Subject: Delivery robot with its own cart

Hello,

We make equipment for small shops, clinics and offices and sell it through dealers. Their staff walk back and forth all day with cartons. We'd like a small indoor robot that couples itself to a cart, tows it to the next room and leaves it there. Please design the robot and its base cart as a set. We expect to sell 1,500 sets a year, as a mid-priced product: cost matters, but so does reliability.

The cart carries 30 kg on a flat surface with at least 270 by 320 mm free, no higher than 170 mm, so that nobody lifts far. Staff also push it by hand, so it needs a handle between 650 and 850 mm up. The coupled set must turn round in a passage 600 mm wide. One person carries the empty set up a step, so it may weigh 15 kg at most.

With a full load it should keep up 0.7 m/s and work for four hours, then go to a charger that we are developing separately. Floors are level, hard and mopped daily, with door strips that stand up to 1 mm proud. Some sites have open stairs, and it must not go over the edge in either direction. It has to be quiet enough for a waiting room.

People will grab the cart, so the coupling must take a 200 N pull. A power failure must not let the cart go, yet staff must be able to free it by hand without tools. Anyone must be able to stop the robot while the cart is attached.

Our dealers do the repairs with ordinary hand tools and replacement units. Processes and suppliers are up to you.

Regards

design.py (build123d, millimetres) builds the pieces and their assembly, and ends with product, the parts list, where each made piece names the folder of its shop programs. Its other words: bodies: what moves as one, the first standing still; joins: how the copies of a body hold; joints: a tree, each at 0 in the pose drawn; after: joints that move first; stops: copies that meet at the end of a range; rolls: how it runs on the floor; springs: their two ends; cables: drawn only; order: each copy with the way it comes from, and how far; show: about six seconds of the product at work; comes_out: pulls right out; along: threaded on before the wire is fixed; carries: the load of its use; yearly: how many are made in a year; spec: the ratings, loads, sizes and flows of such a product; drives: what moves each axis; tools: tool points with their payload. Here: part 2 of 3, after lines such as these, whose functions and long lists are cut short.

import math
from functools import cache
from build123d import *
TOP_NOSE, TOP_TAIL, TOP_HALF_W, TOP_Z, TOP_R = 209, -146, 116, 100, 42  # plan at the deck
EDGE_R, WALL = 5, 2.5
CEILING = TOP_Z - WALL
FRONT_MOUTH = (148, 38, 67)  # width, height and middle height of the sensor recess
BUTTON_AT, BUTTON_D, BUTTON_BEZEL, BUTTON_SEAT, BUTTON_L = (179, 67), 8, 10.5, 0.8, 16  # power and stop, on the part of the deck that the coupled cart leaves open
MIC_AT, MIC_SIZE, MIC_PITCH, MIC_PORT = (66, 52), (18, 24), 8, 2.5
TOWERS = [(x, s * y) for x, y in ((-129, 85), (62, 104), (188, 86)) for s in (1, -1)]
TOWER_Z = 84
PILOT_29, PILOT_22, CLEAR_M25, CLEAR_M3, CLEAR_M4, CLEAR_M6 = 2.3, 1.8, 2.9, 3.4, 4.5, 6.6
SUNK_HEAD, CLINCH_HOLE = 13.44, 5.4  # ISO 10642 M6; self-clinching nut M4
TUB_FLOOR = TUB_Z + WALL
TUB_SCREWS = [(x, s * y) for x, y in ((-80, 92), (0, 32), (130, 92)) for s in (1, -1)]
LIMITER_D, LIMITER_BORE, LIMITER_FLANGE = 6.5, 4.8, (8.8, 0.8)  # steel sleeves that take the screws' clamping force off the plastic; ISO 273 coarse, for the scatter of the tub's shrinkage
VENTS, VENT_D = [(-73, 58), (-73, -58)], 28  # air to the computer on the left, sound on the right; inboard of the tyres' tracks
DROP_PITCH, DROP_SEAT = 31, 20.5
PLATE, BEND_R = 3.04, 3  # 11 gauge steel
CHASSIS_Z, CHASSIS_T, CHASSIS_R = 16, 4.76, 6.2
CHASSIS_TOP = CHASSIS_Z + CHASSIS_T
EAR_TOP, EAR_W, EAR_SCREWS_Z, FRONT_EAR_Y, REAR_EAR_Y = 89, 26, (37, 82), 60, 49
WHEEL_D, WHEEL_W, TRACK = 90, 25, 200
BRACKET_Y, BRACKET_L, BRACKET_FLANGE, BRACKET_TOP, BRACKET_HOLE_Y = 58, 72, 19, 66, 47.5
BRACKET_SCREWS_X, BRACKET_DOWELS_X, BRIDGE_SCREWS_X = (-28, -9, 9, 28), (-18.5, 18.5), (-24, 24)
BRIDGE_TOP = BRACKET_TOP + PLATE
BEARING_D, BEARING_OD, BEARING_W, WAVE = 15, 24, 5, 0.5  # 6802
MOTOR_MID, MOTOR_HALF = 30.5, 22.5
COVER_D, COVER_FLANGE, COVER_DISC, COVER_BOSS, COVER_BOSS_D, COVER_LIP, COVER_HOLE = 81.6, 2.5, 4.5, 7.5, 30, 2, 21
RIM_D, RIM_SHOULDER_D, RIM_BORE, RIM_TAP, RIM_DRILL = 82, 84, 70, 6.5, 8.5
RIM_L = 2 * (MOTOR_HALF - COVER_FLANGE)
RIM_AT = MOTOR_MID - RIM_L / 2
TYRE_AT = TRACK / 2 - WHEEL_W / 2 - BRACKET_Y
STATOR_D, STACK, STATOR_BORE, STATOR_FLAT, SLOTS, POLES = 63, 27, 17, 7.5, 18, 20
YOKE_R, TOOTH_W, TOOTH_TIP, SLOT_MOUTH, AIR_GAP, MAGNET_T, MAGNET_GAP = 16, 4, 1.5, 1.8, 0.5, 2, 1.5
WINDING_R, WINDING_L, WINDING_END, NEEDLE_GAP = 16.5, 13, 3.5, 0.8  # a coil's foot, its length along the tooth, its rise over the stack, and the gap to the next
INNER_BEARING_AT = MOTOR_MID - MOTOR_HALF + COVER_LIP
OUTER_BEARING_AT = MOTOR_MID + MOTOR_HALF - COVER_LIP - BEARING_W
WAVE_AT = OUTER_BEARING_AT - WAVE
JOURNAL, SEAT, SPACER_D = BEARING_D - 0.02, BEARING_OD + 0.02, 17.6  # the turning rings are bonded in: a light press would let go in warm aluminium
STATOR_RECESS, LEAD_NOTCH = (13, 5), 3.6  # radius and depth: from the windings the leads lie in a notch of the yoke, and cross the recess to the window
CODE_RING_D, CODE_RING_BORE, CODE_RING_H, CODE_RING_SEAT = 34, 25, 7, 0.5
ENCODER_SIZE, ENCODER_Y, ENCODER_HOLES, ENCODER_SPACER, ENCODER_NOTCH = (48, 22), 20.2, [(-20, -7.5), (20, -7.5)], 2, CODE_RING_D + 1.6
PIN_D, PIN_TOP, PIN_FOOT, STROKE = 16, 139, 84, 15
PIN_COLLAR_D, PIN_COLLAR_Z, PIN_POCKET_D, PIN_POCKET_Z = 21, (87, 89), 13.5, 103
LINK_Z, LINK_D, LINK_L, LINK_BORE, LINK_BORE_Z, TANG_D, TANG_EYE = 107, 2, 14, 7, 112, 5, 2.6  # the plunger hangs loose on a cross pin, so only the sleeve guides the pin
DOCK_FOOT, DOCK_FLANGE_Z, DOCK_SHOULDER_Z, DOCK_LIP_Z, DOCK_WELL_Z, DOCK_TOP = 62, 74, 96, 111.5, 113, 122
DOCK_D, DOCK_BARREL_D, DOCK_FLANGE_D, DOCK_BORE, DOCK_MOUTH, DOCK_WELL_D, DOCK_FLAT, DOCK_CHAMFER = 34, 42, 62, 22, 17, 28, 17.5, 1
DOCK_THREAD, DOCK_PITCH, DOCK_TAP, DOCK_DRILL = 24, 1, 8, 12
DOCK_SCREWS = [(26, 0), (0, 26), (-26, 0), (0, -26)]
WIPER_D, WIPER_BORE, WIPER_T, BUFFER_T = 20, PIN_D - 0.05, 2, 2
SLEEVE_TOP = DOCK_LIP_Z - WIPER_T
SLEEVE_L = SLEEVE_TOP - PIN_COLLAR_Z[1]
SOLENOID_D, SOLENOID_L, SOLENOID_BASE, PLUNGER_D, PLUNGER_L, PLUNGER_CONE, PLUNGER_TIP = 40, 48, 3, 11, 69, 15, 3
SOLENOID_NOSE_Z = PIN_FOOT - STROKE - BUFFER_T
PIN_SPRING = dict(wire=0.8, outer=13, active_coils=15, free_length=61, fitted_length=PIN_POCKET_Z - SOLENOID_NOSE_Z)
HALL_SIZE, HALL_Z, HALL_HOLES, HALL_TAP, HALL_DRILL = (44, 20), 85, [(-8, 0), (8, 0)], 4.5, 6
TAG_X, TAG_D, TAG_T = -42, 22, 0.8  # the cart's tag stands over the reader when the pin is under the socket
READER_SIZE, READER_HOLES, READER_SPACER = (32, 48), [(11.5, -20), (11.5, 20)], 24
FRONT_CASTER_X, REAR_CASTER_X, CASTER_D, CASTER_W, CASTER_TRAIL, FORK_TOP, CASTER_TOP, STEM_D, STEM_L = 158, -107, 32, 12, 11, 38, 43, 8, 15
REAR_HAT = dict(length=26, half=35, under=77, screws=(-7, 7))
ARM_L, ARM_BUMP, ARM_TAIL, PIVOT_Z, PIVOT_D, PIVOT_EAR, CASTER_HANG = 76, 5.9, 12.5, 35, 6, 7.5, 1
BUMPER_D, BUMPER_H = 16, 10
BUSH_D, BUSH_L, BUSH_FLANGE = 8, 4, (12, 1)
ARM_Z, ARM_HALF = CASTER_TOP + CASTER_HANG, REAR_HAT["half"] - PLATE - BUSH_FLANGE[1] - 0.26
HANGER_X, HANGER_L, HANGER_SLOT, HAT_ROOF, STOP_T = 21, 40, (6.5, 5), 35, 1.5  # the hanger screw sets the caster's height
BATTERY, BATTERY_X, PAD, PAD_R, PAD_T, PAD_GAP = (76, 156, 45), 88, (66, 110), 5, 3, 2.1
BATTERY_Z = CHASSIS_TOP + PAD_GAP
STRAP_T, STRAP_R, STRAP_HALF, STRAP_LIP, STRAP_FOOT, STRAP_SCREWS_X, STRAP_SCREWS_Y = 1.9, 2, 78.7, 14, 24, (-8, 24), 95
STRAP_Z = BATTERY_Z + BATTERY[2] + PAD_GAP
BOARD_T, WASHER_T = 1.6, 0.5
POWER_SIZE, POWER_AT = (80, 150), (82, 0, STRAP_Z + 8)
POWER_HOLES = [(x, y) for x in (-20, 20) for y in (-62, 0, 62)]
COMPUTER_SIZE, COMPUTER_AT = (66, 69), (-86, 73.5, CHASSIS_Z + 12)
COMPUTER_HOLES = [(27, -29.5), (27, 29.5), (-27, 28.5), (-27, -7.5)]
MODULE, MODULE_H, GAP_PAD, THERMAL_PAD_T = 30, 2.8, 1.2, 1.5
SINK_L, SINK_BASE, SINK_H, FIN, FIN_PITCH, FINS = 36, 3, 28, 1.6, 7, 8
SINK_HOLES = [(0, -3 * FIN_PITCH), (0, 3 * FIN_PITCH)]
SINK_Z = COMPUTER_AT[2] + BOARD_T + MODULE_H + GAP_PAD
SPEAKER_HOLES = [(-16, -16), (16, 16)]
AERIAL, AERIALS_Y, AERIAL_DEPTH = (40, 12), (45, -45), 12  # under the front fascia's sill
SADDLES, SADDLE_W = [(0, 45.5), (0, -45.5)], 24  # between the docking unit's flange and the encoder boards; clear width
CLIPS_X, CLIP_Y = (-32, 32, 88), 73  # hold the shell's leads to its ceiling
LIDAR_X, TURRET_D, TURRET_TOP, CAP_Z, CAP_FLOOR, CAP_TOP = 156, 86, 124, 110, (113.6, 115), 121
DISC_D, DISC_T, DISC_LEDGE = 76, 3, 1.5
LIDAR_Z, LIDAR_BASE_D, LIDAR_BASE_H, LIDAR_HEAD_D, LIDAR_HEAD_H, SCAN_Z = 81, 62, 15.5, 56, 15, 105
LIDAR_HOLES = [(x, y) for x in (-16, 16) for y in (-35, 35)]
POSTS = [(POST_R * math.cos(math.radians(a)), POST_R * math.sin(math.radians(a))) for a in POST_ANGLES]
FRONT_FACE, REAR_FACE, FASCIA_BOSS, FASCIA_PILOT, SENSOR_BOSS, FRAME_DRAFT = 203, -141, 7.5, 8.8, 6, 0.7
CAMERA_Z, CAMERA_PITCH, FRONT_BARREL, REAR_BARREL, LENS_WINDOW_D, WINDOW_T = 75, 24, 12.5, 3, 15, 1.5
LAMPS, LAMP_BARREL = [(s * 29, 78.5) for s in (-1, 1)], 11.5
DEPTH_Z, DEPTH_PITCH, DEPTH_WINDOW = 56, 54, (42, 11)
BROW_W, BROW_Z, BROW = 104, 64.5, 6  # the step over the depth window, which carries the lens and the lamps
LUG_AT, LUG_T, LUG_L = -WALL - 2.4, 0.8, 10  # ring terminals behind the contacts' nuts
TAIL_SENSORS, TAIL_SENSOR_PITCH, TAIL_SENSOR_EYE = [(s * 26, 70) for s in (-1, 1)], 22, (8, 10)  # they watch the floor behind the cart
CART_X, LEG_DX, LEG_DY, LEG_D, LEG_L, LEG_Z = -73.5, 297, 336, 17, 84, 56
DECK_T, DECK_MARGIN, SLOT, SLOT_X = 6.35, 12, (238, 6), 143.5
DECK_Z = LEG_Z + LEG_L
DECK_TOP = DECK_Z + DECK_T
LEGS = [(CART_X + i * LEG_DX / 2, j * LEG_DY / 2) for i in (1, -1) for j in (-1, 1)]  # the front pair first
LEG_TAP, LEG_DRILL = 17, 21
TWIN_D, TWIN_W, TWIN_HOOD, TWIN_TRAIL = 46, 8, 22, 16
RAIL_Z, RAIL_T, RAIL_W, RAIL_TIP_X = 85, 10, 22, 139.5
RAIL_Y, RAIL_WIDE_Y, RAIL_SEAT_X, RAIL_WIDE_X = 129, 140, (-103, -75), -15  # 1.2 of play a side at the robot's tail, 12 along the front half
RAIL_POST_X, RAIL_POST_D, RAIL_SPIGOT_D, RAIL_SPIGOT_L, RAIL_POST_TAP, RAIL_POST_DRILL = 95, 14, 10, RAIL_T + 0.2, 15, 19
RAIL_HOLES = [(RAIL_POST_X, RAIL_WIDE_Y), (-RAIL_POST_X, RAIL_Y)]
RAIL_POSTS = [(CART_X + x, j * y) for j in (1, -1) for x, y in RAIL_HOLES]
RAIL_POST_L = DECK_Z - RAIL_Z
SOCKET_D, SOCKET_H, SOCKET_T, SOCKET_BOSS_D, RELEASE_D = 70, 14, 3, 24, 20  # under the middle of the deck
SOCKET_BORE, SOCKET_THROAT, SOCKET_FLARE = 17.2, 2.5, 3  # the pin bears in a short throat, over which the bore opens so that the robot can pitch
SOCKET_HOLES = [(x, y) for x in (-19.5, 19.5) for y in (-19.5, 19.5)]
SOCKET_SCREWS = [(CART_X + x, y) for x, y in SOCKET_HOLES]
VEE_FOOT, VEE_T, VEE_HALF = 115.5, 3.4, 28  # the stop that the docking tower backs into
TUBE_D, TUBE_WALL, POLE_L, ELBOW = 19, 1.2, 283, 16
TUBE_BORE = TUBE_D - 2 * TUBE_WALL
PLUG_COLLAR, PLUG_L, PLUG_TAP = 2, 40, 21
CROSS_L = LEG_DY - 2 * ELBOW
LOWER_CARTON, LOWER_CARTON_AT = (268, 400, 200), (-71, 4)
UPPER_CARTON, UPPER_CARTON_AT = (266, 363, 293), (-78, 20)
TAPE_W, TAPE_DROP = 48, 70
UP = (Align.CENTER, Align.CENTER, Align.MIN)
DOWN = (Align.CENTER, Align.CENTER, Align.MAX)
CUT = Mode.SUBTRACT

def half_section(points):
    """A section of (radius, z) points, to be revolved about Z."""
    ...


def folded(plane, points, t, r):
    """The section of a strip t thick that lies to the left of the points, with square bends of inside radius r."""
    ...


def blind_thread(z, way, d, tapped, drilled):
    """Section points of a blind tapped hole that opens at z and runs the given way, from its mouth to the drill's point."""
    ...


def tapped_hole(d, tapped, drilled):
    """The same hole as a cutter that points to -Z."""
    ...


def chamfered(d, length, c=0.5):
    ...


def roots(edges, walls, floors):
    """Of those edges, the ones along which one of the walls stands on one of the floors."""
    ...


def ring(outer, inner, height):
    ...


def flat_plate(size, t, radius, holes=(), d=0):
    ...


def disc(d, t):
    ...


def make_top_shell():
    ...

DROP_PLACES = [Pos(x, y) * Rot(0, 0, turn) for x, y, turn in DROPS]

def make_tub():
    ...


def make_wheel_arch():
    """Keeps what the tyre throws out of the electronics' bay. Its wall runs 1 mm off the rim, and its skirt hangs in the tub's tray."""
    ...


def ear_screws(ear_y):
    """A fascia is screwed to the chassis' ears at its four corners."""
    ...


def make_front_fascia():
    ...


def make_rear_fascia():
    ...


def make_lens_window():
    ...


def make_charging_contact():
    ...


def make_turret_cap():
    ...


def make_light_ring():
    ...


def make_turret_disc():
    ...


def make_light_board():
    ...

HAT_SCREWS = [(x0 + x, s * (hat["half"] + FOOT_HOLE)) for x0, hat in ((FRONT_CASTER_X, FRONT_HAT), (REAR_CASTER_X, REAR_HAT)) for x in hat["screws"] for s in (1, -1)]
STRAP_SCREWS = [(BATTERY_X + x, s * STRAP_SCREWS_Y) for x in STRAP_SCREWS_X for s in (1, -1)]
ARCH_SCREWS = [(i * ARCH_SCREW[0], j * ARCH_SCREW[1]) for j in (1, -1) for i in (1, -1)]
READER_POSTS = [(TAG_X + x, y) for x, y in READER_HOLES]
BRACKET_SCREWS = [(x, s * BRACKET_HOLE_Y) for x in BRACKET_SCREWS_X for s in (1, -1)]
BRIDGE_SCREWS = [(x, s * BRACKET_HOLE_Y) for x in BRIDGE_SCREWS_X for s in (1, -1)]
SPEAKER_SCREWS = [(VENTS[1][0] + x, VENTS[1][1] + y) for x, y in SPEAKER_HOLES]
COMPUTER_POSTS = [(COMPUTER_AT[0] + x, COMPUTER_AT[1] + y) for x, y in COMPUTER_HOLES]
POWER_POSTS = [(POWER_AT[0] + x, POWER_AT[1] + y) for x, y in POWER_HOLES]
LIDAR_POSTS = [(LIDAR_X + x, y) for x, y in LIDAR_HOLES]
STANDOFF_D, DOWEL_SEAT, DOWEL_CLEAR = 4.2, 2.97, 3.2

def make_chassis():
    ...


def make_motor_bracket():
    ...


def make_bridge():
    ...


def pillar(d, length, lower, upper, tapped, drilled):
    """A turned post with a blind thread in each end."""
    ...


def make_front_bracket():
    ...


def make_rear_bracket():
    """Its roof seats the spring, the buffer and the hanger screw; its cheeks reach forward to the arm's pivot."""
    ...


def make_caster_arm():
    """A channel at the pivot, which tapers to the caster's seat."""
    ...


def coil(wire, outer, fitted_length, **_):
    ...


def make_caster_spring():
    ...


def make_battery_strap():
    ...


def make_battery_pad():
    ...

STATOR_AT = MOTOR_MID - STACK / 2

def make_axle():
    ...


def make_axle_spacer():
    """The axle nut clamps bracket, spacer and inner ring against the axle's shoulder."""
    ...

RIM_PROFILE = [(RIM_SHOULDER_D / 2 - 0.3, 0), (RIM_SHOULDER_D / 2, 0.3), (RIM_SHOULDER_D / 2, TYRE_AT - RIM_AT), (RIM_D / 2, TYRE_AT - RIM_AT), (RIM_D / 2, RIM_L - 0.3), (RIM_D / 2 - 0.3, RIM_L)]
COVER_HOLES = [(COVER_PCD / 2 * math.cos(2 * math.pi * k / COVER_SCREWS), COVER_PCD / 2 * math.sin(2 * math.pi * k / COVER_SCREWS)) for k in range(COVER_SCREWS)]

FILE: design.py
def make_wheel_rim():
    hole = tapped_hole(2.5, RIM_TAP, RIM_DRILL)
    with BuildPart() as p:
        revolve(half_section([(RIM_BORE / 2, 0.3), (RIM_BORE / 2 + 0.3, 0), *RIM_PROFILE, (RIM_BORE / 2 + 0.3, RIM_L), (RIM_BORE / 2, RIM_L - 0.3)]), Axis.Z)
        with Locations(*[Pos(x, y, z) * Rot(turn, 0, 0) for x, y in COVER_HOLES for z, turn in ((RIM_L, 0), (0, 180))]):
            add(hole, mode=CUT)
    return p.part


COVER_PROFILE = [(COVER_D / 2, COVER_FLANGE), (RIM_BORE / 2 - 0.02, COVER_FLANGE), (RIM_BORE / 2 - 0.02, COVER_DISC - 0.4), (RIM_BORE / 2 - 0.42, COVER_DISC), (COVER_BOSS_D / 2, COVER_DISC),
                 (COVER_BOSS_D / 2, COVER_BOSS - 0.4), (COVER_BOSS_D / 2 - 0.4, COVER_BOSS)]
COVER_SEAT = [(SEAT / 2 + 0.4, COVER_BOSS), (SEAT / 2, COVER_BOSS - 0.4), (SEAT / 2, COVER_LIP), (COVER_HOLE / 2, COVER_LIP)]


def make_hub_cover():
    with BuildPart() as p:
        revolve(half_section([(COVER_HOLE / 2, CODE_RING_SEAT), (CODE_RING_D / 2 + 0.05, CODE_RING_SEAT), (CODE_RING_D / 2 + 0.05, 0), (COVER_D / 2, 0), *COVER_PROFILE, *COVER_SEAT]), Axis.Z)
        with Locations(*COVER_HOLES):
            Cylinder(CLEAR_M25 / 2, COVER_FLANGE, align=UP, mode=CUT)
    return p.part


def make_tyre():
    with BuildPart() as p:
        with BuildSketch():
            Circle(WHEEL_D / 2)
            Circle(RIM_D / 2 - 0.15, mode=CUT)  # stretched on
        extrude(amount=WHEEL_W)
        fillet(p.edges().filter_by(GeomType.CIRCLE).sort_by(SortBy.RADIUS)[-2:], 3)
    return p.part


def make_stator():
    """Frameless outer-rotor motor: laminations with 18 wound teeth."""
    with BuildPart() as p:
        with BuildSketch():
            Circle(STATOR_D / 2)
            Circle(STATOR_D / 2 - TOOTH_TIP, mode=CUT)
            with PolarLocations(STATOR_D / 2, SLOTS, 180 / SLOTS):
                Rectangle(5, SLOT_MOUTH, mode=CUT)
            Circle(YOKE_R)
            with PolarLocations(YOKE_R - 1, SLOTS):
                Rectangle(STATOR_D / 2 - YOKE_R, TOOTH_W, align=(Align.MIN, Align.CENTER))
        extrude(amount=STACK)
        with BuildSketch():
            Circle(STATOR_BORE / 2)
            with Locations((0, STATOR_FLAT + 0.03)):
                Rectangle(STATOR_BORE, 3, align=(Align.CENTER, Align.MIN), mode=CUT)
        extrude(amount=STACK, mode=CUT)
        with Locations((0, 0, STACK)):
            Cylinder(*STATOR_RECESS, align=DOWN, mode=CUT)
            Box(LEAD_NOTCH, WINDING_R, STATOR_RECESS[1], align=(Align.CENTER, Align.MIN, Align.MAX), mode=CUT)  # between two teeth, over the axle's window
        with BuildPart(mode=Mode.PRIVATE) as winding:  # each coil widens with its slots
            for r in (WINDING_R, WINDING_R + WINDING_L):
                with BuildSketch(Plane.YZ.offset(r)):
                    with Locations((0, STACK / 2)):
                        SlotOverall(STACK + 2 * WINDING_END, 2 * r * math.tan(math.pi / SLOTS) - NEEDLE_GAP, rotation=90)
            loft(ruled=True)
        with PolarLocations(0, SLOTS):
            add(winding.part)
    return p.part


def make_magnet_ring():
    """Its rotor: 20 magnets in a steel band, behind which the wheel's steel rim carries the rest of their flux."""
    with BuildPart() as p:
        with BuildSketch():
            Circle(RIM_BORE / 2 - 0.03)
            Circle(STATOR_D / 2 + AIR_GAP, mode=CUT)
            with PolarLocations(STATOR_D / 2 + AIR_GAP, POLES):
                Rectangle(2 * MAGNET_T, MAGNET_GAP, mode=CUT)
        extrude(amount=STACK + 2)
    return p.part


def make_encoder_board():
    blank = flat_plate(ENCODER_SIZE, BOARD_T, 2, ENCODER_HOLES, 2.7)
    with BuildPart() as p:
        add(blank)
        with Locations((0, -ENCODER_Y)):  # the magnet turns in this notch
            Cylinder(ENCODER_NOTCH / 2, BOARD_T, align=UP, mode=CUT)
    return p.part


# ================================================================ docking unit
DOCK_LOWER = [(DOCK_D / 2 - 0.5, DOCK_FOOT), (DOCK_D / 2, DOCK_FOOT + 0.5), (DOCK_D / 2, BRIDGE_TOP), (DOCK_FLANGE_D / 2, BRIDGE_TOP)]
DOCK_UPPER = [(DOCK_FLANGE_D / 2, DOCK_FLANGE_Z), (DOCK_BARREL_D / 2, DOCK_FLANGE_Z), (DOCK_BARREL_D / 2, DOCK_SHOULDER_Z), (DOCK_D / 2, DOCK_SHOULDER_Z), (DOCK_D / 2, DOCK_TOP - DOCK_CHAMFER), (DOCK_D / 2 - DOCK_CHAMFER, DOCK_TOP)]
DOCK_WELL = [(DOCK_WELL_D / 2 + 0.5, DOCK_TOP), (DOCK_WELL_D / 2, DOCK_TOP - 0.5), (DOCK_WELL_D / 2, DOCK_WELL_Z)]
DOCK_INSIDE = [(DOCK_MOUTH / 2, DOCK_LIP_Z), (WIPER_D / 2, DOCK_LIP_Z), (WIPER_D / 2, SLEEVE_TOP), (DOCK_BORE / 2, SLEEVE_TOP),
               (DOCK_BORE / 2, DOCK_FOOT + DOCK_DRILL + 0.5), ((DOCK_THREAD - DOCK_PITCH) / 2, DOCK_FOOT + DOCK_DRILL)]


def make_dock_housing():
    hole = tapped_hole(2.5, HALL_TAP, HALL_DRILL)
    with BuildPart() as p:
        revolve(half_section([*DOCK_LOWER, *DOCK_UPPER, *DOCK_WELL, (DOCK_MOUTH / 2, DOCK_WELL_Z), *DOCK_INSIDE, ((DOCK_THREAD - DOCK_PITCH) / 2, DOCK_FOOT + DOCK_TAP),
                              (DOCK_THREAD / 2, DOCK_FOOT + DOCK_TAP), (DOCK_THREAD / 2, DOCK_FOOT)]), Axis.Z)
        with Locations((-DOCK_FLAT, 0, DOCK_FLANGE_Z)):  # seat of the pin switch board
            Box(10, DOCK_BARREL_D, DOCK_SHOULDER_Z - DOCK_FLANGE_Z, align=(Align.MAX, Align.CENTER, Align.MIN), mode=CUT)
        with Locations(*[(x, y, DOCK_FLANGE_Z) for x, y in DOCK_SCREWS]):
            Cylinder(CLEAR_M4 / 2, DOCK_FLANGE_Z - BRIDGE_TOP, align=DOWN, mode=CUT)
        with Locations(*[Pos(-DOCK_FLAT, y, HALL_Z + z) * Rot(0, -90, 0) for y, z in HALL_HOLES]):
            add(hole, mode=CUT)
    return p.part


SLEEVE_PROFILE = [(DOCK_BORE / 2 + 0.04, 0), (DOCK_BORE / 2 + 0.04, SLEEVE_L - 1), (DOCK_BORE / 2 - 0.4, SLEEVE_L)]
SLEEVE_BORE = PIN_D + 0.3  # closes by 0.1 when pressed in


def make_dock_sleeve():
    """Knurled, and pressed up to a shoulder; its foot is the pin's upper stop."""
    with BuildPart() as p:
        revolve(half_section([(SLEEVE_BORE / 2, 0), *SLEEVE_PROFILE, (SLEEVE_BORE / 2, SLEEVE_L)]), Axis.Z)
    return p.part


PIN_LOWER = [(PIN_D / 2 - 0.3, PIN_FOOT), (PIN_D / 2, PIN_FOOT + 0.3), (PIN_D / 2, PIN_COLLAR_Z[0]), (PIN_COLLAR_D / 2, PIN_COLLAR_Z[0])]
PIN_UPPER = [(PIN_COLLAR_D / 2, PIN_COLLAR_Z[1]), (PIN_D / 2, PIN_COLLAR_Z[1]), (PIN_D / 2, PIN_TOP - 1), (PIN_D / 2 - 1, PIN_TOP)]
LINK_SEAT = LINK_D - 0.02


def make_dock_pin():
    with BuildPart() as p:
        revolve(half_section([*PIN_LOWER, *PIN_UPPER, (0, PIN_TOP), (0, LINK_BORE_Z + 0.3 * LINK_BORE), (LINK_BORE / 2, LINK_BORE_Z), (LINK_BORE / 2, PIN_POCKET_Z),
                              (PIN_POCKET_D / 2, PIN_POCKET_Z), (PIN_POCKET_D / 2, PIN_FOOT)]), Axis.Z)
        with Locations((0, 0, LINK_Z)):
            Cylinder(LINK_SEAT / 2, PIN_D + 1, rotation=(90, 0, 0), mode=CUT)
    return p.part


def make_pin_spring():
    return coil(**PIN_SPRING)


def make_pin_buffer():
    return ring(DOCK_BORE, PIN_POCKET_D, BUFFER_T)


def make_pin_wiper():
    return ring(WIPER_D, WIPER_BORE, WIPER_T)


def make_pin_switch_board():
    return flat_plate(HALL_SIZE, BOARD_T, 2, HALL_HOLES, 2.7)


def make_solenoid():
    with BuildPart() as p:
        Cylinder(SOLENOID_D / 2, SOLENOID_L, align=DOWN)
        chamfer(p.edges().group_by(Axis.Z)[0], 1)
        Cylinder(DOCK_THREAD / 2, SOLENOID_NOSE_Z - DOCK_FOOT, align=UP)
        with Locations((0, 0, SOLENOID_BASE - SOLENOID_L)):  # the plunger's bore ends in a conical pole
            Cone(PLUNGER_TIP / 2, PLUNGER_D / 2 + 0.05, PLUNGER_CONE, align=UP, mode=CUT)
        with Locations((0, 0, SOLENOID_BASE + PLUNGER_CONE - SOLENOID_L)):
            Cylinder(PLUNGER_D / 2 + 0.05, SOLENOID_L, align=UP, mode=CUT)
        with Locations((0, 0, -SOLENOID_L)):  # spanner flats
            with GridLocations(0, SOLENOID_D, 1, 2):
                Box(SOLENOID_D, 4, SOLENOID_BASE, align=UP, mode=CUT)
    return p.part


def make_plunger():
    shoulder = PIN_POCKET_Z - 1
    with BuildPart() as p:
        with Locations((0, 0, shoulder)):
            Cylinder(PLUNGER_D / 2, PLUNGER_L - PLUNGER_CONE, align=DOWN)
            Cylinder(TANG_D / 2, LINK_Z + 3.5 - shoulder, align=UP)
        with Locations((0, 0, shoulder - PLUNGER_L)):
            Cone(PLUNGER_TIP / 2, PLUNGER_D / 2, PLUNGER_CONE, align=UP)
        with Locations((0, 0, LINK_Z - (TANG_EYE - LINK_D) / 2)):
            Cylinder(TANG_EYE / 2, TANG_D + 1, rotation=(90, 0, 0), mode=CUT)
    return p.part


def make_tag_reader():
    board = flat_plate(READER_SIZE, BOARD_T, 2, READER_HOLES, CLEAR_M3)
    with BuildPart() as p:
        add(board)
        with Locations((2.5 - READER_SIZE[0] / 2, 12, 0)):  # keyed socket
            Box(5, 9, 4.2, align=DOWN)
    return p.part


# ================================================================ electronics
def make_power_board():
    return flat_plate(POWER_SIZE, BOARD_T, 3, POWER_HOLES, 3.2)


def make_computer_board():
    return flat_plate(COMPUTER_SIZE, BOARD_T, 3, COMPUTER_HOLES + SINK_HOLES, 3.2)


def sink_section():
    with BuildSketch() as s:
        Rectangle((FINS - 1) * FIN_PITCH + FIN, SINK_BASE, align=(Align.CENTER, Align.MIN))
        with GridLocations(FIN_PITCH, 0, FINS, 1):
            Rectangle(FIN, SINK_H, align=(Align.CENTER, Align.MIN))
        fillet(s.vertices(), 0.6)
    return s.sketch


def make_heat_sink():
    section = sink_section()
    with BuildPart() as p:
        extrude(Plane.YZ * section, SINK_L / 2, both=True)
        with Locations(*SINK_HOLES):
            Cylinder(3 / 2, SINK_BASE, align=UP, mode=CUT)
    return p.part


def make_battery():
    with BuildPart() as p:
        Box(*BATTERY, align=UP)
        fillet(p.edges(), 3)
    return p.part


def make_lidar_base():
    with BuildPart() as p:
        with BuildSketch():
            RectangleRounded(42, 80, 5)
            with Locations(*LIDAR_HOLES):
                Circle(CLEAR_M3 / 2, mode=CUT)
        extrude(amount=3)
        Cylinder(LIDAR_BASE_D / 2, LIDAR_BASE_H, align=UP)
        with Locations((0, 0, 4)):
            Cylinder(8.05, LIDAR_BASE_H, align=UP, mode=CUT)
    return p.part


def make_lidar_head():
    with BuildPart() as p:
        with Locations((0, 0, LIDAR_BASE_H + 0.5)):
            Cylinder(LIDAR_HEAD_D / 2, LIDAR_HEAD_H, align=UP)
        chamfer(p.edges().group_by(Axis.Z)[-1], 1)
        with Locations((0, 0, 4)):
            Cylinder(8, LIDAR_BASE_H, align=UP)
        with Locations(*[(LIDAR_HEAD_D / 2, y, SCAN_Z - LIDAR_Z) for y in (-7, 7)]):  # sender and receiver
            Cylinder(4, 12, rotation=(0, 90, 0), mode=CUT)
    return p.part


def make_camera(barrel):
    with BuildPart() as p:
        with BuildSketch():
            RectangleRounded(CAMERA_PITCH + 6, 22, 2)
            with GridLocations(CAMERA_PITCH, 0, 2, 1):
                Circle(1.2, mode=CUT)
        extrude(amount=-BOARD_T)
        Box(14, 14, SENSOR_BOSS - 1, align=UP)
        Cylinder(6, SENSOR_BOSS + WALL + barrel - WINDOW_T - 0.5, align=UP)
        with Locations((0, -6, -BOARD_T)):  # keyed socket
            Box(10, 5, 3, align=DOWN)
    return p.part


def make_depth_sensor():
    with BuildPart() as p:
        with BuildSketch():
            RectangleRounded(DEPTH_PITCH + 7, 12, 2)
            with GridLocations(DEPTH_PITCH, 0, 2, 1):
                Circle(1.2, mode=CUT)
        extrude(amount=-BOARD_T)
        Box(44, 11, SENSOR_BOSS - 0.5, align=UP)
        with GridLocations(22, 0, 2, 1):
            Cylinder(3, SENSOR_BOSS + 1, align=UP)
        with Locations((15, 0, -BOARD_T)):  # keyed socket
            Box(6, 9, 3, align=DOWN)
    return p.part


def make_lamp():
    with BuildPart() as p:
        Cylinder(4, WALL + LAMP_BARREL - BROW + 1, align=UP)
        fillet(p.edges().group_by(Axis.Z)[-1], 1.5)
        Cylinder(5, 2, align=DOWN)
    return p.part


def make_drop_sensor():
    with BuildPart() as p:
        with BuildSketch():
            RectangleRounded(DROP_PITCH + 7, 10, 3)
            with GridLocations(DROP_PITCH, 0, 2, 1):
                Circle(CLEAR_M3 / 2, mode=CUT)
        extrude(amount=2)
        Box(22, 10, DROP_SEAT - TUB_FLOOR - 0.5, align=DOWN)
        Box(8, 5, 6, align=UP)
    return p.part


def make_tail_sensor():
    with BuildPart() as p:
        with BuildSketch():
            RectangleRounded(11, TAIL_SENSOR_PITCH + 6, 2)
            with GridLocations(0, TAIL_SENSOR_PITCH, 1, 2):
                Circle(1.2, mode=CUT)
        extrude(amount=-BOARD_T)
        with BuildSketch():
            RectangleRounded(*TAIL_SENSOR_EYE, 1)
        extrude(amount=SENSOR_BOSS + WALL)
        with Locations((0, 2, SENSOR_BOSS + WALL), (0, -2, SENSOR_BOSS + WALL)):  # sender and receiver
            Cylinder(1.3, 0.4, align=DOWN, mode=CUT)
        with Locations((0, 5, -BOARD_T)):  # keyed socket
            Box(7, 4, 5, align=DOWN)
    return p.part


def make_speaker():
    with BuildPart() as p:
        with BuildSketch():
            RectangleRounded(40, 40, 4)
            with Locations(*SPEAKER_HOLES):
                Circle(CLEAR_M3 / 2, mode=CUT)
        extrude(amount=3)
        revolve(half_section([(0, 3), (18, 3), (12, 10), (12, 19), (0, 19)]), Axis.Z)
        Cone(16, 5, 6, align=UP, mode=CUT)
    return p.part


def make_button():
    with BuildPart() as p:
        Cylinder(BUTTON_BEZEL / 2, 1.2, align=UP)
        chamfer(p.edges().group_by(Axis.Z)[-1], 0.4)
        Cylinder(3.25, 2.2, align=UP)
        fillet(p.edges().group_by(Axis.Z)[-1], 0.6)
        Cylinder(BUTTON_D / 2, BUTTON_L - 4, align=DOWN)
        Cylinder(3, BUTTON_L, align=DOWN)
    return p.part


def make_lug():
    with BuildPart() as p:
        with BuildSketch():
            Circle(3.3)
            Rectangle(3, 5, align=(Align.CENTER, Align.MIN))
            Circle(1.6, mode=CUT)
        extrude(amount=-LUG_T)
        with Locations((0, LUG_L - 2.75, -LUG_T / 2)):
            Cylinder(1.6, 5.5, rotation=(90, 0, 0))
    return p.part


def make_saddle():
    with BuildPart() as p:
        with BuildSketch(Plane.YZ):
            RectangleRounded(SADDLE_W + 3, 22, 3, align=(Align.CENTER, Align.MIN))
            with Locations((0, 1.5)):
                RectangleRounded(SADDLE_W, 19.3, 2, align=(Align.CENTER, Align.MIN), mode=CUT)
        extrude(amount=2.5, both=True)
        Box(16, SADDLE_W - 4, 1.5, align=UP)
    return p.part


def make_lead_clip():
    with BuildPart() as p:
        Box(12, 14, 1, align=DOWN)
        with BuildSketch(Plane.YZ):
            RectangleRounded(10, 5.8, 1.5, align=(Align.CENTER, Align.MAX))
            with Locations((0, -1)):
                RectangleRounded(8, 3.8, 0.8, align=(Align.CENTER, Align.MAX), mode=CUT)
        extrude(amount=2.5, both=True)
    return p.part

def make_hex_spacer(length):
    with BuildPart() as p:
        with BuildSketch():
            RegularPolygon(5.5 / 2, 6, major_radius=False)
        extrude(amount=length)
        Cylinder(3 / 2, 6, align=DOWN)
        with Locations((0, 0, length)):
            Cylinder(3 / 2, 8, align=DOWN, mode=CUT)
    return p.part


# ================================================================ casters, bought
def make_caster_stem():
    top = CASTER_TOP + STEM_L
    with BuildPart() as p:
        revolve(half_section([(0, FORK_TOP - 4), (6, FORK_TOP - 4), (6, FORK_TOP - 2.05), (4, FORK_TOP - 2.05), (4, FORK_TOP), (12, FORK_TOP), (12, CASTER_TOP - 1.5), (10.5, CASTER_TOP),
                              (STEM_D / 2, CASTER_TOP), (STEM_D / 2, top - 0.6), (STEM_D / 2 - 0.6, top), (0, top)]), Axis.Z)
    return p.part


def make_caster_fork():
    axle = (-CASTER_TRAIL, CASTER_D / 2)
    with BuildPart() as p:
        with BuildSketch(Plane.XZ) as s:
            Polygon((11, FORK_TOP), (-14, FORK_TOP), (axle[0] - 6, axle[1] - 5), (axle[0] + 4, axle[1] - 5), (11, FORK_TOP - 6), align=None)
            fillet(s.vertices().group_by(Axis.Y)[0], 4)
        extrude(amount=CASTER_W / 2 + 2, both=True)
        with Locations((0, 0, FORK_TOP - 2)):
            Box(50, CASTER_W + 0.4, FORK_TOP, align=DOWN, mode=CUT)
            Cylinder(12, 2, align=UP)
            Cylinder(4.05, 2, align=UP, mode=CUT)
        with Locations((axle[0], 0, axle[1])):
            Cylinder(2, CASTER_W + 6, rotation=(90, 0, 0))
    return p.part


def make_caster_wheel():
    with BuildPart() as p:
        Cylinder(CASTER_D / 2, CASTER_W, rotation=(90, 0, 0))
        fillet(p.edges().filter_by(GeomType.CIRCLE), 3)
        Cylinder(2.05, CASTER_W, rotation=(90, 0, 0), mode=CUT)
    return p.part


def make_twin_stem():
    with BuildPart() as p:
        with BuildSketch(Plane.XY.offset(LEG_Z)):
            RegularPolygon(13 / 2, 6, major_radius=False)
        extrude(amount=-3)
        with Locations((0, 0, LEG_Z)):
            Cylinder(8 / 2, 14, align=UP)
            Cylinder(3.5, 24, align=DOWN)
    return p.part


def make_twin_hood():
    with BuildPart() as p:
        with Locations((TWIN_TRAIL, 0, TWIN_D / 2)):
            Cylinder(TWIN_D / 2 + 0.5, TWIN_HOOD, rotation=(90, 0, 0))
        split(bisect_by=Plane.XY.offset(12))
        with Locations((0, 0, LEG_Z - 3)):
            Cylinder(8, 30, align=DOWN)
            Cylinder(3.55, 22, align=DOWN, mode=CUT)
        with Locations((TWIN_TRAIL, 0, TWIN_D / 2)):
            Cylinder(4.05, TWIN_HOOD, rotation=(90, 0, 0), mode=CUT)
    return p.part


def make_twin_wheels():
    inner, outer, r = TWIN_HOOD / 2 + 0.3, TWIN_HOOD / 2 + 0.3 + TWIN_W, TWIN_D / 2
    half = [(4, inner), (r - 0.5, inner), (r, inner + 0.5), (r, outer - 1.5), (r - 1.5, outer), (r - 4, outer), (r - 4.5, outer - 0.8), (6, outer + 0.5), (0, outer + 0.5)]
    with BuildPart() as p:
        revolve(half_section([(x, -z) for x, z in half[::-1]] + half), Axis.Z)
    return p.part


# ================================================================ cart
def make_cart_deck():
    with BuildPart() as p:
        with BuildSketch():
            with Locations((CART_X, 0)):
                RectangleRounded(LEG_DX + 2 * DECK_MARGIN, LEG_DY + 2 * DECK_MARGIN, DECK_MARGIN)
                with GridLocations(2 * SLOT_X, 0, 2, 1):  # strap slots
                    SlotOverall(*SLOT, rotation=90, mode=CUT)
                Circle(RELEASE_D / 2, mode=CUT)  # a finger pushes the pin down here to free a robot without power
            for spots, d in ((LEGS[2:], CLEAR_M6), (SOCKET_SCREWS, 4)):
                with Locations(*spots):
                    Circle(d / 2, mode=CUT)
        extrude(amount=DECK_T)
        with Locations(*[(x, y, DECK_T) for x, y in LEGS[:2] + RAIL_POSTS]):
            CounterSinkHole(CLEAR_M6 / 2, SUNK_HEAD / 2, counter_sink_angle=90)
    return p.part


def make_cart_leg():
    return pillar(LEG_D, LEG_L, 8, 6, LEG_TAP, LEG_DRILL)


RAIL_POST_PROFILE = [(RAIL_SPIGOT_D / 2 - 0.2, 0), (RAIL_SPIGOT_D / 2, 0.2), (RAIL_SPIGOT_D / 2, RAIL_SPIGOT_L), (RAIL_POST_D / 2, RAIL_SPIGOT_L), *chamfered(RAIL_POST_D, RAIL_POST_L)[2:]]


def make_rail_post():
    """Its spigot passes through the rail, so that the screw clamps metal."""
    with BuildPart() as p:
        revolve(half_section([*blind_thread(0, 1, 6, RAIL_POST_TAP, RAIL_POST_DRILL)[::-1], *RAIL_POST_PROFILE, *blind_thread(RAIL_POST_L, -1, 6, RAIL_POST_TAP, RAIL_POST_DRILL)]), Axis.Z)
    return p.part


def make_guide_rail():
    """Lets the robot back in freely, closes on its tail at the seat, and there passes its turning to the cart."""
    with BuildPart() as p:
        with BuildSketch():
            with BuildLine():
                FilletPolyline((-RAIL_TIP_X, RAIL_WIDE_Y), *[(x, RAIL_Y) for x in RAIL_SEAT_X], (RAIL_WIDE_X, RAIL_WIDE_Y), (RAIL_TIP_X, RAIL_WIDE_Y), radius=40)
                offset(amount=RAIL_W / 2)
            make_face()
            with Locations(*RAIL_HOLES):
                Circle(RAIL_SPIGOT_D / 2 + 0.15, mode=CUT)
        extrude(amount=RAIL_T)
    return p.part


def make_cart_socket():
    """The tower backs into the vee, which catches 10 mm to each side and brings the pin under the bore."""
    r, boss, top = SOCKET_BORE / 2, SOCKET_BOSS_D / 2, DECK_Z - SOCKET_T
    apex = -(DOCK_D / 2 - (top - DOCK_TOP + DOCK_CHAMFER) * math.tan(math.radians(1))) * math.sqrt(2)  # less the draft down to the tower's top
    flare = (SOCKET_H - SOCKET_THROAT) * math.tan(math.radians(SOCKET_FLARE))
    with BuildPart() as p:
        plate = revolve(half_section([(r + flare, 0), (SOCKET_D / 2, 0), (SOCKET_D / 2, -SOCKET_T), (boss + 0.4, -SOCKET_T), (boss, -SOCKET_H), (r + 0.5, -SOCKET_H), (r, 0.5 - SOCKET_H),
                                      (r, SOCKET_THROAT - SOCKET_H)]), Axis.Z)
        fillet(p.edges().filter_by(GeomType.CIRCLE).sort_by(SortBy.RADIUS)[-3], 1.5)
        vee = folded(Plane.XY.offset(-SOCKET_T), [(apex + VEE_HALF, -VEE_HALF), (apex, 0), (apex + VEE_HALF, VEE_HALF)], VEE_T, 4)
        stop = extrude(vee, top - VEE_FOOT, dir=(0, 0, -1), taper=1)
        with BuildSketch():  # a hollow post holds the tag low, away from the deck's metal
            with Locations((TAG_X / 2, 0)):
                SlotCenterToCenter(-TAG_X, TAG_D + 6)
            Circle(SOCKET_D / 2 - 1, mode=CUT)
        tab = extrude(amount=-SOCKET_T)
        with Locations((TAG_X, 0, -SOCKET_T)):
            post = Cone(TAG_D / 2, TAG_D / 2 + 0.4, top - VEE_FOOT, align=DOWN)
            Cone(TAG_D / 2 - 2, TAG_D / 2 - 2.4, top - VEE_FOOT, align=DOWN, mode=CUT)
        fillet(roots(p.edges(), [stop, post], [plate, tab]), SOCKET_T / 2)
        with Locations(*SOCKET_HOLES):
            Cylinder(CLEAR_M4 / 2, SOCKET_T, align=DOWN, mode=CUT)
    return p.part


def make_handle_pole():
    return ring(TUBE_D, TUBE_BORE, POLE_L)


def make_handle_bar():
    return ring(TUBE_D, TUBE_BORE, CROSS_L)


PLUG_PROFILE = [(TUBE_D / 2 - 0.4, 0), (TUBE_D / 2, 0.4), (TUBE_D / 2, PLUG_COLLAR), (TUBE_BORE / 2 + 0.04, PLUG_COLLAR), (TUBE_BORE / 2 + 0.04, PLUG_L - 1.5), (TUBE_BORE / 2 - 0.5, PLUG_L)]


def make_pole_plug():
    with BuildPart() as p:
        revolve(half_section([(6 / 2, 0), *PLUG_PROFILE, (5 / 2, PLUG_L), (5 / 2, PLUG_TAP), (6 / 2, PLUG_TAP)]), Axis.Z)
    return p.part


def make_elbow():
    with BuildPart() as half:
        revolve(half_section([(0, TUBE_D), (TUBE_D / 2 + 0.2, TUBE_D), (TUBE_D / 2 + 0.2, -ELBOW), (TUBE_BORE / 2 - 0.1, -ELBOW), (TUBE_BORE / 2 - 0.1, -ELBOW - 17), (TUBE_BORE / 2 - 1, -ELBOW - 18), (0, -ELBOW - 18)]), Axis.Z)
        split(bisect_by=Plane(origin=(0, 0, 0), z_dir=(0, 1, 1)), keep=Keep.BOTTOM)
        mirror(about=Plane(origin=(0, 0, 0), z_dir=(0, 1, 1)))
        split(bisect_by=Plane(origin=(0, -7.5, 7.5), z_dir=(0, -1, 1)), keep=Keep.BOTTOM)
    return half.part


def make_carton(size, on_its_side=False):
    length, width, height = size
    with BuildPart() as p:
        Box(*size, align=UP)
        fillet(p.edges(), 3)
        with Locations((0, 0, 4)):
            Box(*(v - 8 for v in size), align=UP, mode=CUT)
        with Locations(*[(0, s * width / 2, height / 2 if on_its_side else height - 4.5) for s in (1, -1)]):  # across each end the flaps meet, or their edges show
            Box(length - 8, 4, 2, mode=CUT)
        if not on_its_side:
            with Locations((0, 0, height)):  # the flaps meet under the tape
                Box(2, width + 1, 2, align=DOWN, mode=CUT)
    return p.part


def make_tape():
    half = UPPER_CARTON[1] / 2
    with BuildPart() as p:
        extrude(folded(Plane.YZ, [(-half, -TAPE_DROP), (-half, 0), (half, 0), (half, -TAPE_DROP)], 0.3, 3), TAPE_W / 2, both=True)
    return p.part


# ================================================================ standard parts
def shank(d, length):
    return [(d / 2, 0), (d / 2, 0.12 * d - length), (0.38 * d, -length), (0, -length)]


@cache
def button_screw(d, length):  # ISO 7380
    head, high, key = {2.5: (4.7, 1.4, 1.5), 3: (5.7, 1.65, 2), 4: (7.6, 2.2, 2.5), 6: (10.5, 3.3, 4)}[d]
    with BuildPart() as p:
        with BuildSketch(Plane.XZ):
            with BuildLine():
                Polyline((head / 2, 0.15 * high), (head / 2, 0), *shank(d, length), (0, high), (0.65 * key, high))
                RadiusArc((0.65 * key, high), (head / 2, 0.15 * high), 0.6 * head)
            make_face()
        revolve(axis=Axis.Z)
        with BuildSketch(Plane.XY.offset(high)):
            RegularPolygon(key / 2, 6, major_radius=False)
        extrude(amount=-0.6 * high, mode=CUT)
    return p.part


@cache
def tapping_screw(d, length):
    head, high = {2.2: (4.2, 1.8), 2.9: (5.5, 2.4)}[d]
    with BuildPart() as p:
        revolve(half_section([(0, high), (0.33 * head, high), (head / 2, 0.55 * high), (head / 2, 0), (d / 2, 0), (d / 2, 0.8 * d - length), (0.1 * d, -length), (0, -length)]), Axis.Z)
        with BuildSketch(Plane.XY.offset(high)):
            Rectangle(0.5 * head, 0.12 * head)
            Rectangle(0.12 * head, 0.5 * head)
        extrude(amount=-0.6 * high, mode=CUT)
    return p.part


def countersunk_screw():  # ISO 10642 M6 x 16
    with BuildPart() as p:
        revolve(half_section([(0, 0), (SUNK_HEAD / 2, 0), (3, -3.72), *shank(6, 16)[1:]]), Axis.Z)
        with BuildSketch():
            RegularPolygon(2, 6, major_radius=False)
        extrude(amount=-2.5, mode=CUT)
    return p.part


@cache
def nut(d, across, high):
    with BuildPart() as p:
        with BuildSketch():
            RegularPolygon(across / 2, 6, major_radius=False)
        extrude(amount=high)
        c = 0.06 * across
        revolve(half_section([(d / 2, 0), (across / 2, 0), (0.58 * across, c), (0.58 * across, high - c), (across / 2, high), (d / 2, high)]), Axis.Z, mode=Mode.INTERSECT)
    return p.part


@cache
def lock_nut(d, across, metal, high, collar):  # ISO 7040
    body = nut(d, across, metal)
    with BuildPart() as p:
        add(body)
        revolve(half_section([(d / 2, metal), (0.47 * across, metal), (0.47 * across, high - collar), (0.4 * across, high), (d / 2, high)]), Axis.Z)
    return p.part


def clinch_nut():
    with BuildPart() as p:
        revolve(half_section([(2, -0.9), (CLINCH_HOLE / 2, -0.9), (CLINCH_HOLE / 2, 0), (3.95, 0), (3.95, 2), (2, 2)]), Axis.Z)
    return p.part


def e_clip():  # DIN 6799, 5
    with BuildPart() as p:
        with BuildSketch():
            Circle(5.5)
            Circle(2.5, mode=CUT)
            Rectangle(7, 4.1, align=(Align.MIN, Align.CENTER), mode=CUT)
        extrude(amount=0.7)
    return p.part


def flanged_bush(bore, d, length, flange):
    """The flange bears on z = 0, and the sleeve points to -z."""
    across, t = flange
    with BuildPart() as p:
        revolve(half_section([(bore / 2, t), (across / 2, t), (across / 2, 0), (d / 2, 0), (d / 2, 0.3 - length), (d / 2 - 0.3, -length), (bore / 2, -length)]), Axis.Z)
    return p.part


def hinge_pin(grip):
    """A headed pin, with the groove for an E-clip `grip` under its head."""
    r = PIVOT_D / 2 - 0.025
    with BuildPart() as p:
        revolve(half_section([(0, 1.5), (4.5, 1.5), (4.5, 0), (r, 0), (r, -grip), (2.5, -grip), (2.5, -grip - 0.75), (r, -grip - 0.75), (r, -grip - 2), (r - 0.5, -grip - 2.5), (0, -grip - 2.5)]), Axis.Z)
    return p.part


def bumper():  # self-adhesive
    with BuildPart() as p:
        Cone(0.42 * BUMPER_D, BUMPER_D / 2, BUMPER_H, align=DOWN)
    return p.part


def rod(d, length, c, align=UP):
    with BuildPart() as p:
        Cylinder(d / 2, length, align=align)
        chamfer(p.edges().filter_by(GeomType.CIRCLE), c)
    return p.part


# ================================================================ places
FLIP = Rot(180, 0, 0)
SIDES = [Location(), Rot(0, 0, 180)]
MOTORS = [side * Plane((0, BRACKET_Y, WHEEL_D / 2), x_dir=(-1, 0, 0), z_dir=(0, 1, 0)).location for side in SIDES]
ENCODERS = [m * Pos(0, ENCODER_Y, ENCODER_SPACER) for m in MOTORS]
COVERS = [m * place for m in MOTORS for place in (Pos(0, 0, MOTOR_MID - MOTOR_HALF), Pos(0, 0, MOTOR_MID + MOTOR_HALF) * FLIP)]
FRONT = Plane((FRONT_FACE, 0, 0), x_dir=(0, 1, 0), z_dir=(1, 0, 0)).location
REAR = Plane((REAR_FACE, 0, 0), x_dir=(0, -1, 0), z_dir=(-1, 0, 0)).location
HALL = Plane((-DOCK_FLAT - WASHER_T, 0, HALL_Z), x_dir=(0, -1, 0), z_dir=(-1, 0, 0)).location
BEHIND = -WALL - SENSOR_BOSS
TURRET = Pos(LIDAR_X, 0, 0)
SPACER_L = round(LIDAR_Z - CASTER_TOP - PLATE)
LIDAR = Pos(LIDAR_X, 0, CASTER_TOP + PLATE + SPACER_L)
COMPUTER = Pos(*COMPUTER_AT)
READER = Pos(TAG_X, 0, BRIDGE_TOP + READER_SPACER)
CASTERS = [Pos(FRONT_CASTER_X, 0, 0), Pos(REAR_CASTER_X, 0, CASTER_HANG)]
PIVOT = Plane((REAR_CASTER_X + ARM_L, 0, PIVOT_Z), x_dir=(1, 0, 0), z_dir=(0, 1, 0)).location
PIVOT_GRIP = 2 * REAR_HAT["half"] + 0.3
HANGER = Pos(REAR_CASTER_X + HANGER_X, 0, REAR_HAT["under"] + PLATE)
SEATS = [*[Pos(x, y, CHASSIS_Z - WALL) * FLIP for x, y in TUB_SCREWS], *[Pos(x, y, CHASSIS_TOP + WALL) for x, y in ARCH_SCREWS]]  # of the screws that hold plastic to the chassis
SILL_Z = FRONT_MOUTH[2] - FRONT_MOUTH[1] / 2 - WALL
CARTON_Z = DECK_TOP + LOWER_CARTON[2]

if __name__ == "__main__":
    m25x5, m25x8, m3x6, m3x10, m4x8, m4x10, m6x12 = (button_screw(*size) for size in ((2.5, 5), (2.5, 8), (3, 6), (3, 10), (4, 8), (4, 10), (6, 12)))
    st22, st29, st29_long, sunk = tapping_screw(2.2, 6.5), tapping_screw(2.9, 9.5), tapping_screw(2.9, 13), countersunk_screw()
    bracket, axle, rim, cover, tyre, stator, magnets = make_motor_bracket(), make_axle(), make_wheel_rim(), make_hub_cover(), make_tyre(), make_stator(), make_magnet_ring()
    inner_ring, outer_ring, wave, code_ring = ring(17.9, BEARING_D, BEARING_W), ring(BEARING_OD, 18.2, BEARING_W), ring(18, 15.2, WAVE), ring(CODE_RING_D, CODE_RING_BORE, CODE_RING_H)
    axle_spacer, rail_washer, clinch, lug = make_axle_spacer(), ring(18, 6.4, 1.6), clinch_nut(), make_lug()
    encoder, washer, dowel, pad, encoder_spacer = make_encoder_board(), ring(6, 2.7, WASHER_T), rod(3, 6, 0.3), make_battery_pad(), ring(5, 2.7, ENCODER_SPACER)
    arch, limiter, bush = make_wheel_arch(), flanged_bush(LIMITER_BORE, LIMITER_D, WALL, LIMITER_FLANGE), flanged_bush(PIVOT_D, BUSH_D + 0.04, BUSH_L - BUSH_FLANGE[1], BUSH_FLANGE)
    stem, reader_spacer, clip, lamp, tail_sensor = make_caster_stem(), make_hex_spacer(READER_SPACER), make_lead_clip(), make_lamp(), make_tail_sensor()
    fork, wheel, spacer, drop, contact, window = make_caster_fork(), make_caster_wheel(), make_hex_spacer(SPACER_L), make_drop_sensor(), make_charging_contact(), make_lens_window()
    short_post, long_post, sink_spacer, stud = ring(STANDOFF_D, 3, 8), ring(STANDOFF_D, 3, 12), ring(6, 3.2, MODULE_H + GAP_PAD), disc(3, 12)
    aerial, saddle, leg, post, rail = flat_plate(AERIAL, 0.4, 1), make_saddle(), make_cart_leg(), make_rail_post(), make_guide_rail()
    twin_stem, twin_hood, twin_wheels, pole, plug, elbow, pole_stud = make_twin_stem(), make_twin_hood(), make_twin_wheels(), make_handle_pole(), make_pole_plug(), make_elbow(), rod(6, 35, 0.6, DOWN)
    assembly = Compound(children=[
        Location() * make_chassis(),  # Chassis-1
        Location() * make_tub(),  # Tub-1
        Location() * make_top_shell(),  # Top shell-1
        *[side * arch for side in SIDES],  # Wheel arch
        *[seat * limiter for seat in SEATS],  # Screw limiter
        *[seat * Pos(0, 0, LIMITER_FLANGE[1]) * m4x8 for seat in SEATS[:len(TUB_SCREWS)]],  # Tub screw
        *[seat * Pos(0, 0, LIMITER_FLANGE[1]) * m4x8 for seat in SEATS[len(TUB_SCREWS):]],  # Arch screw
        *[Pos(x, y, TOWER_Z - WALL) * FLIP * st29_long for x, y in TOWERS],  # Shell screw
        *[place * Pos(0, 0, DROP_SEAT) * drop for place in DROP_PLACES],  # Drop sensor
        *[place * Pos(s * DROP_PITCH / 2, 0, DROP_SEAT + 2) * st29 for place in DROP_PLACES for s in (1, -1)],  # Drop sensor screw

        *[side * bracket for side in SIDES],  # Motor bracket
        *[side * Pos(x, BRACKET_HOLE_Y, CHASSIS_TOP + PLATE - 6) * dowel for side in SIDES for x in BRACKET_DOWELS_X],  # Bracket dowel
        *[Pos(x, y, CHASSIS_Z) * FLIP * m4x10 for x, y in BRACKET_SCREWS],  # Bracket screw
        *[side * Pos(x, BRACKET_HOLE_Y, CHASSIS_TOP + PLATE) * clinch for side in SIDES for x in BRACKET_SCREWS_X],  # Foot nut
        *[side * Pos(x, BRACKET_HOLE_Y, BRACKET_TOP - PLATE) * FLIP * clinch for side in SIDES for x in BRIDGE_SCREWS_X],  # Head nut
        *[m * axle for m in MOTORS],  # Axle
        *[m * Pos(0, 0, -PLATE) * FLIP * lock_nut(12, 18, 10.8, 14.4, 1.5) for m in MOTORS],  # Axle nut
        *[m * Pos(0, 0, STATOR_AT) * stator for m in MOTORS],  # Motor stator
        *[m * Pos(0, 0, STATOR_AT - 1) * magnets for m in MOTORS],  # Motor rotor
        *[m * Pos(0, 0, RIM_AT) * rim for m in MOTORS],  # Wheel rim
        *[m * Pos(0, 0, TYRE_AT) * tyre for m in MOTORS],  # Tyre
        *[place * cover for place in COVERS],  # Hub cover
        *[place * Pos(x, y, 0) * FLIP * m25x8 for place in COVERS for x, y in COVER_HOLES],  # Hub screw
        *[m * Pos(0, 0, z) * inner_ring for m in MOTORS for z in (INNER_BEARING_AT, OUTER_BEARING_AT)],  # Bearing inner ring
        *[m * Pos(0, 0, z) * outer_ring for m in MOTORS for z in (INNER_BEARING_AT, OUTER_BEARING_AT)],  # Bearing outer ring
        *[m * Pos(0, 0, WAVE_AT) * wave for m in MOTORS],  # Wave washer
        *[m * axle_spacer for m in MOTORS],  # Axle spacer
        *[place * Pos(0, 0, CODE_RING_SEAT) * FLIP * code_ring for place in COVERS[::2]],  # Encoder magnet
        *[place * encoder for place in ENCODERS],  # Encoder board
        *[place * Pos(x, y, -ENCODER_SPACER) * encoder_spacer for place in ENCODERS for x, y in ENCODER_HOLES],  # Encoder spacer
        *[place * Pos(x, y, BOARD_T) * m25x8 for place in ENCODERS for x, y in ENCODER_HOLES],  # Encoder screw

        Pos(0, 0, BRACKET_TOP) * make_bridge(),  # Bridge-1
        *[Pos(x, y, BRACKET_TOP) * FLIP * clinch for x, y in DOCK_SCREWS],  # Dock nut
        *[Pos(x, y, BRIDGE_TOP) * m4x8 for x, y in BRIDGE_SCREWS],  # Bridge screw
        *[Pos(x, y, BRIDGE_TOP) * saddle for x, y in SADDLES],  # Cable saddle
        Location() * make_dock_housing(),  # Dock housing-1
        *[Pos(x, y, DOCK_FLANGE_Z) * m4x10 for x, y in DOCK_SCREWS],  # Dock screw
        Pos(0, 0, DOCK_LIP_Z - WIPER_T) * make_pin_wiper(),  # Pin wiper-1
        Pos(0, 0, PIN_COLLAR_Z[1]) * make_dock_sleeve(),  # Dock sleeve-1
        Location() * make_dock_pin(),  # Dock pin-1
        Pos(0, 0, PIN_COLLAR_Z[0] - 2.5) * ring(20, PIN_D + 0.05, 2.5),  # Pin magnet-1
        Pos(0, 0, SOLENOID_NOSE_Z) * make_pin_spring(),  # Pin spring-1
        Pos(0, 0, SOLENOID_NOSE_Z) * make_pin_buffer(),  # Pin buffer-1
        Pos(0, 0, DOCK_FOOT) * make_solenoid(),  # Solenoid-1
        Location() * make_plunger(),  # Solenoid plunger-1
        Pos(0, LINK_L / 2, LINK_Z) * Rot(90, 0, 0) * rod(LINK_D, LINK_L, 0.2),  # Plunger pin-1
        HALL * make_pin_switch_board(),  # Pin switch board-1
        *[HALL * Pos(x, y, -WASHER_T) * washer for x, y in HALL_HOLES],  # Board washer
        *[HALL * Pos(x, y, BOARD_T) * m25x5 for x, y in HALL_HOLES],  # Small board screw
        *[Pos(x, y, BRIDGE_TOP) * reader_spacer for x, y in READER_POSTS],  # Reader spacer
        READER * make_tag_reader(),  # Tag reader-1
        *[READER * Pos(x, y, BOARD_T) * m3x6 for x, y in READER_HOLES],  # Reader screw

        Pos(FRONT_CASTER_X, 0, 0) * make_front_bracket(),  # Front bracket-1
        Pos(REAR_CASTER_X, 0, 0) * make_rear_bracket(),  # Rear bracket-1
        *[Pos(x, y, CHASSIS_TOP + PLATE) * m4x8 for x, y in HAT_SCREWS],  # Caster bracket screw
        *[place * stem for place in CASTERS],  # Caster stem
        *[place * fork for place in CASTERS],  # Caster fork
        *[place * Pos(-CASTER_TRAIL, 0, CASTER_D / 2) * wheel for place in CASTERS],  # Caster wheel
        *[place * Pos(0, 0, CASTER_TOP + PLATE) * lock_nut(8, 13, 6.8, 9.2, 1) for place in CASTERS],  # Caster nut
        Pos(REAR_CASTER_X, 0, 0) * make_caster_arm(),  # Caster arm-1
        *[PIVOT * turn * Pos(0, 0, ARM_HALF) * bush for turn in (Location(), FLIP)],  # Arm bush
        PIVOT * Pos(0, 0, REAR_HAT["half"]) * hinge_pin(PIVOT_GRIP),  # Arm pin-1
        PIVOT * Pos(0, 0, REAR_HAT["half"] - PIVOT_GRIP - 0.7) * e_clip(),  # Arm clip-1
        Pos(REAR_CASTER_X, 0, ARM_Z + PLATE) * make_caster_spring(),  # Caster spring-1
        Pos(REAR_CASTER_X, 0, REAR_HAT["under"]) * bumper(),  # Caster buffer-1
        HANGER * ring(10, 3.9, STOP_T),  # Hanger buffer-1
        HANGER * Pos(0, 0, STOP_T) * ring(9, 4.3, 0.8),  # Hanger washer-1
        HANGER * Pos(0, 0, STOP_T + 0.8) * button_screw(4, HANGER_L),  # Hanger screw-1
        Pos(REAR_CASTER_X + HANGER_X, 0, ARM_Z + PLATE) * nut(4, 7, 2),  # Hanger nut-1

        Pos(BATTERY_X, 0, BATTERY_Z) * make_battery(),  # Battery-1
        *[Pos(BATTERY_X, 0, z) * pad for z in (CHASSIS_TOP, STRAP_Z - PAD_T)],  # Battery pad
        Pos(BATTERY_X, 0, 0) * make_battery_strap(),  # Battery strap-1
        *[Pos(x, y, CHASSIS_TOP + STRAP_T) * m4x8 for x, y in STRAP_SCREWS],  # Strap screw
        *[Pos(x, y, STRAP_Z) * short_post for x, y in POWER_POSTS],  # Power board standoff
        Pos(*POWER_AT) * make_power_board(),  # Power board-1
        *[Pos(x, y, POWER_AT[2] + BOARD_T) * m3x6 for x, y in POWER_POSTS],  # Power board screw
        *[Pos(x, y, CHASSIS_Z) * long_post for x, y in COMPUTER_POSTS],  # Computer standoff
        COMPUTER * make_computer_board(),  # Computer board-1
        *[COMPUTER * Pos(x, y, BOARD_T) * m3x6 for x, y in COMPUTER_HOLES],  # Computer screw
        COMPUTER * Pos(0, 0, BOARD_T) * flat_plate((MODULE, MODULE), MODULE_H, 1),  # Computer module-1
        COMPUTER * Pos(0, 0, BOARD_T + MODULE_H) * flat_plate((MODULE - 2, MODULE - 2), THERMAL_PAD_T, 1),  # Thermal pad-1
        Pos(*COMPUTER_AT[:2], SINK_Z) * make_heat_sink(),  # Heat sink-1
        *[COMPUTER * Pos(x, y, BOARD_T) * sink_spacer for x, y in SINK_HOLES],  # Sink spacer
        *[COMPUTER * Pos(x, y, 0) * FLIP * m3x10 for x, y in SINK_HOLES],  # Sink screw
        Pos(*VENTS[1], CHASSIS_TOP) * make_speaker(),  # Speaker-1
        *[Pos(x, y, CHASSIS_TOP + 3) * m3x6 for x, y in SPEAKER_SCREWS],  # Speaker screw

        *[Pos(x, y, CASTER_TOP + PLATE) * spacer for x, y in LIDAR_POSTS],  # Lidar spacer
        LIDAR * make_lidar_base(),  # Lidar base-1
        LIDAR * make_lidar_head(),  # Lidar head-1
        *[LIDAR * Pos(x, y, 3) * button_screw(3, 8) for x, y in LIDAR_HOLES],  # Lidar screw
        TURRET * make_turret_cap(),  # Turret cap-1
        *[TURRET * Pos(x, y, CEILING) * FLIP * st29_long for x, y in POSTS[:3]],  # Turret screw
        TURRET * Pos(0, 0, CAP_FLOOR[1]) * make_light_board(),  # Light board-1
        TURRET * make_light_ring(),  # Light ring-1
        TURRET * Pos(0, 0, TURRET_TOP - DISC_T) * make_turret_disc(),  # Turret disc-1

        Pos(*MIC_AT, CEILING - 3) * flat_plate(MIC_SIZE, 3, 2),  # Microphone array-1
        Pos(*BUTTON_AT, TOP_Z - BUTTON_SEAT) * make_button(),  # Power button-1
        Pos(*BUTTON_AT, CEILING) * FLIP * nut(BUTTON_D, 13, 4),  # Button nut-1
        *[Pos(x, CLIP_Y, CEILING) * clip for x in CLIPS_X],  # Lead clip

        FRONT * make_front_fascia(),  # Front fascia-1
        REAR * make_rear_fascia(),  # Rear fascia-1
        *[end * Pos(x, z, -WALL - FASCIA_BOSS - CHASSIS_T) * FLIP * st29_long for end, y in ((FRONT, FRONT_EAR_Y), (REAR, REAR_EAR_Y)) for x, z in ear_screws(y)],  # Fascia screw
        *[FRONT * Pos(y, SILL_Z, 0) * Rot(-FRAME_DRAFT, 0, 0) * Pos(0, 0, AERIAL_DEPTH) * Rot(90, 0, 0) * aerial for y in AERIALS_Y],  # Aerial
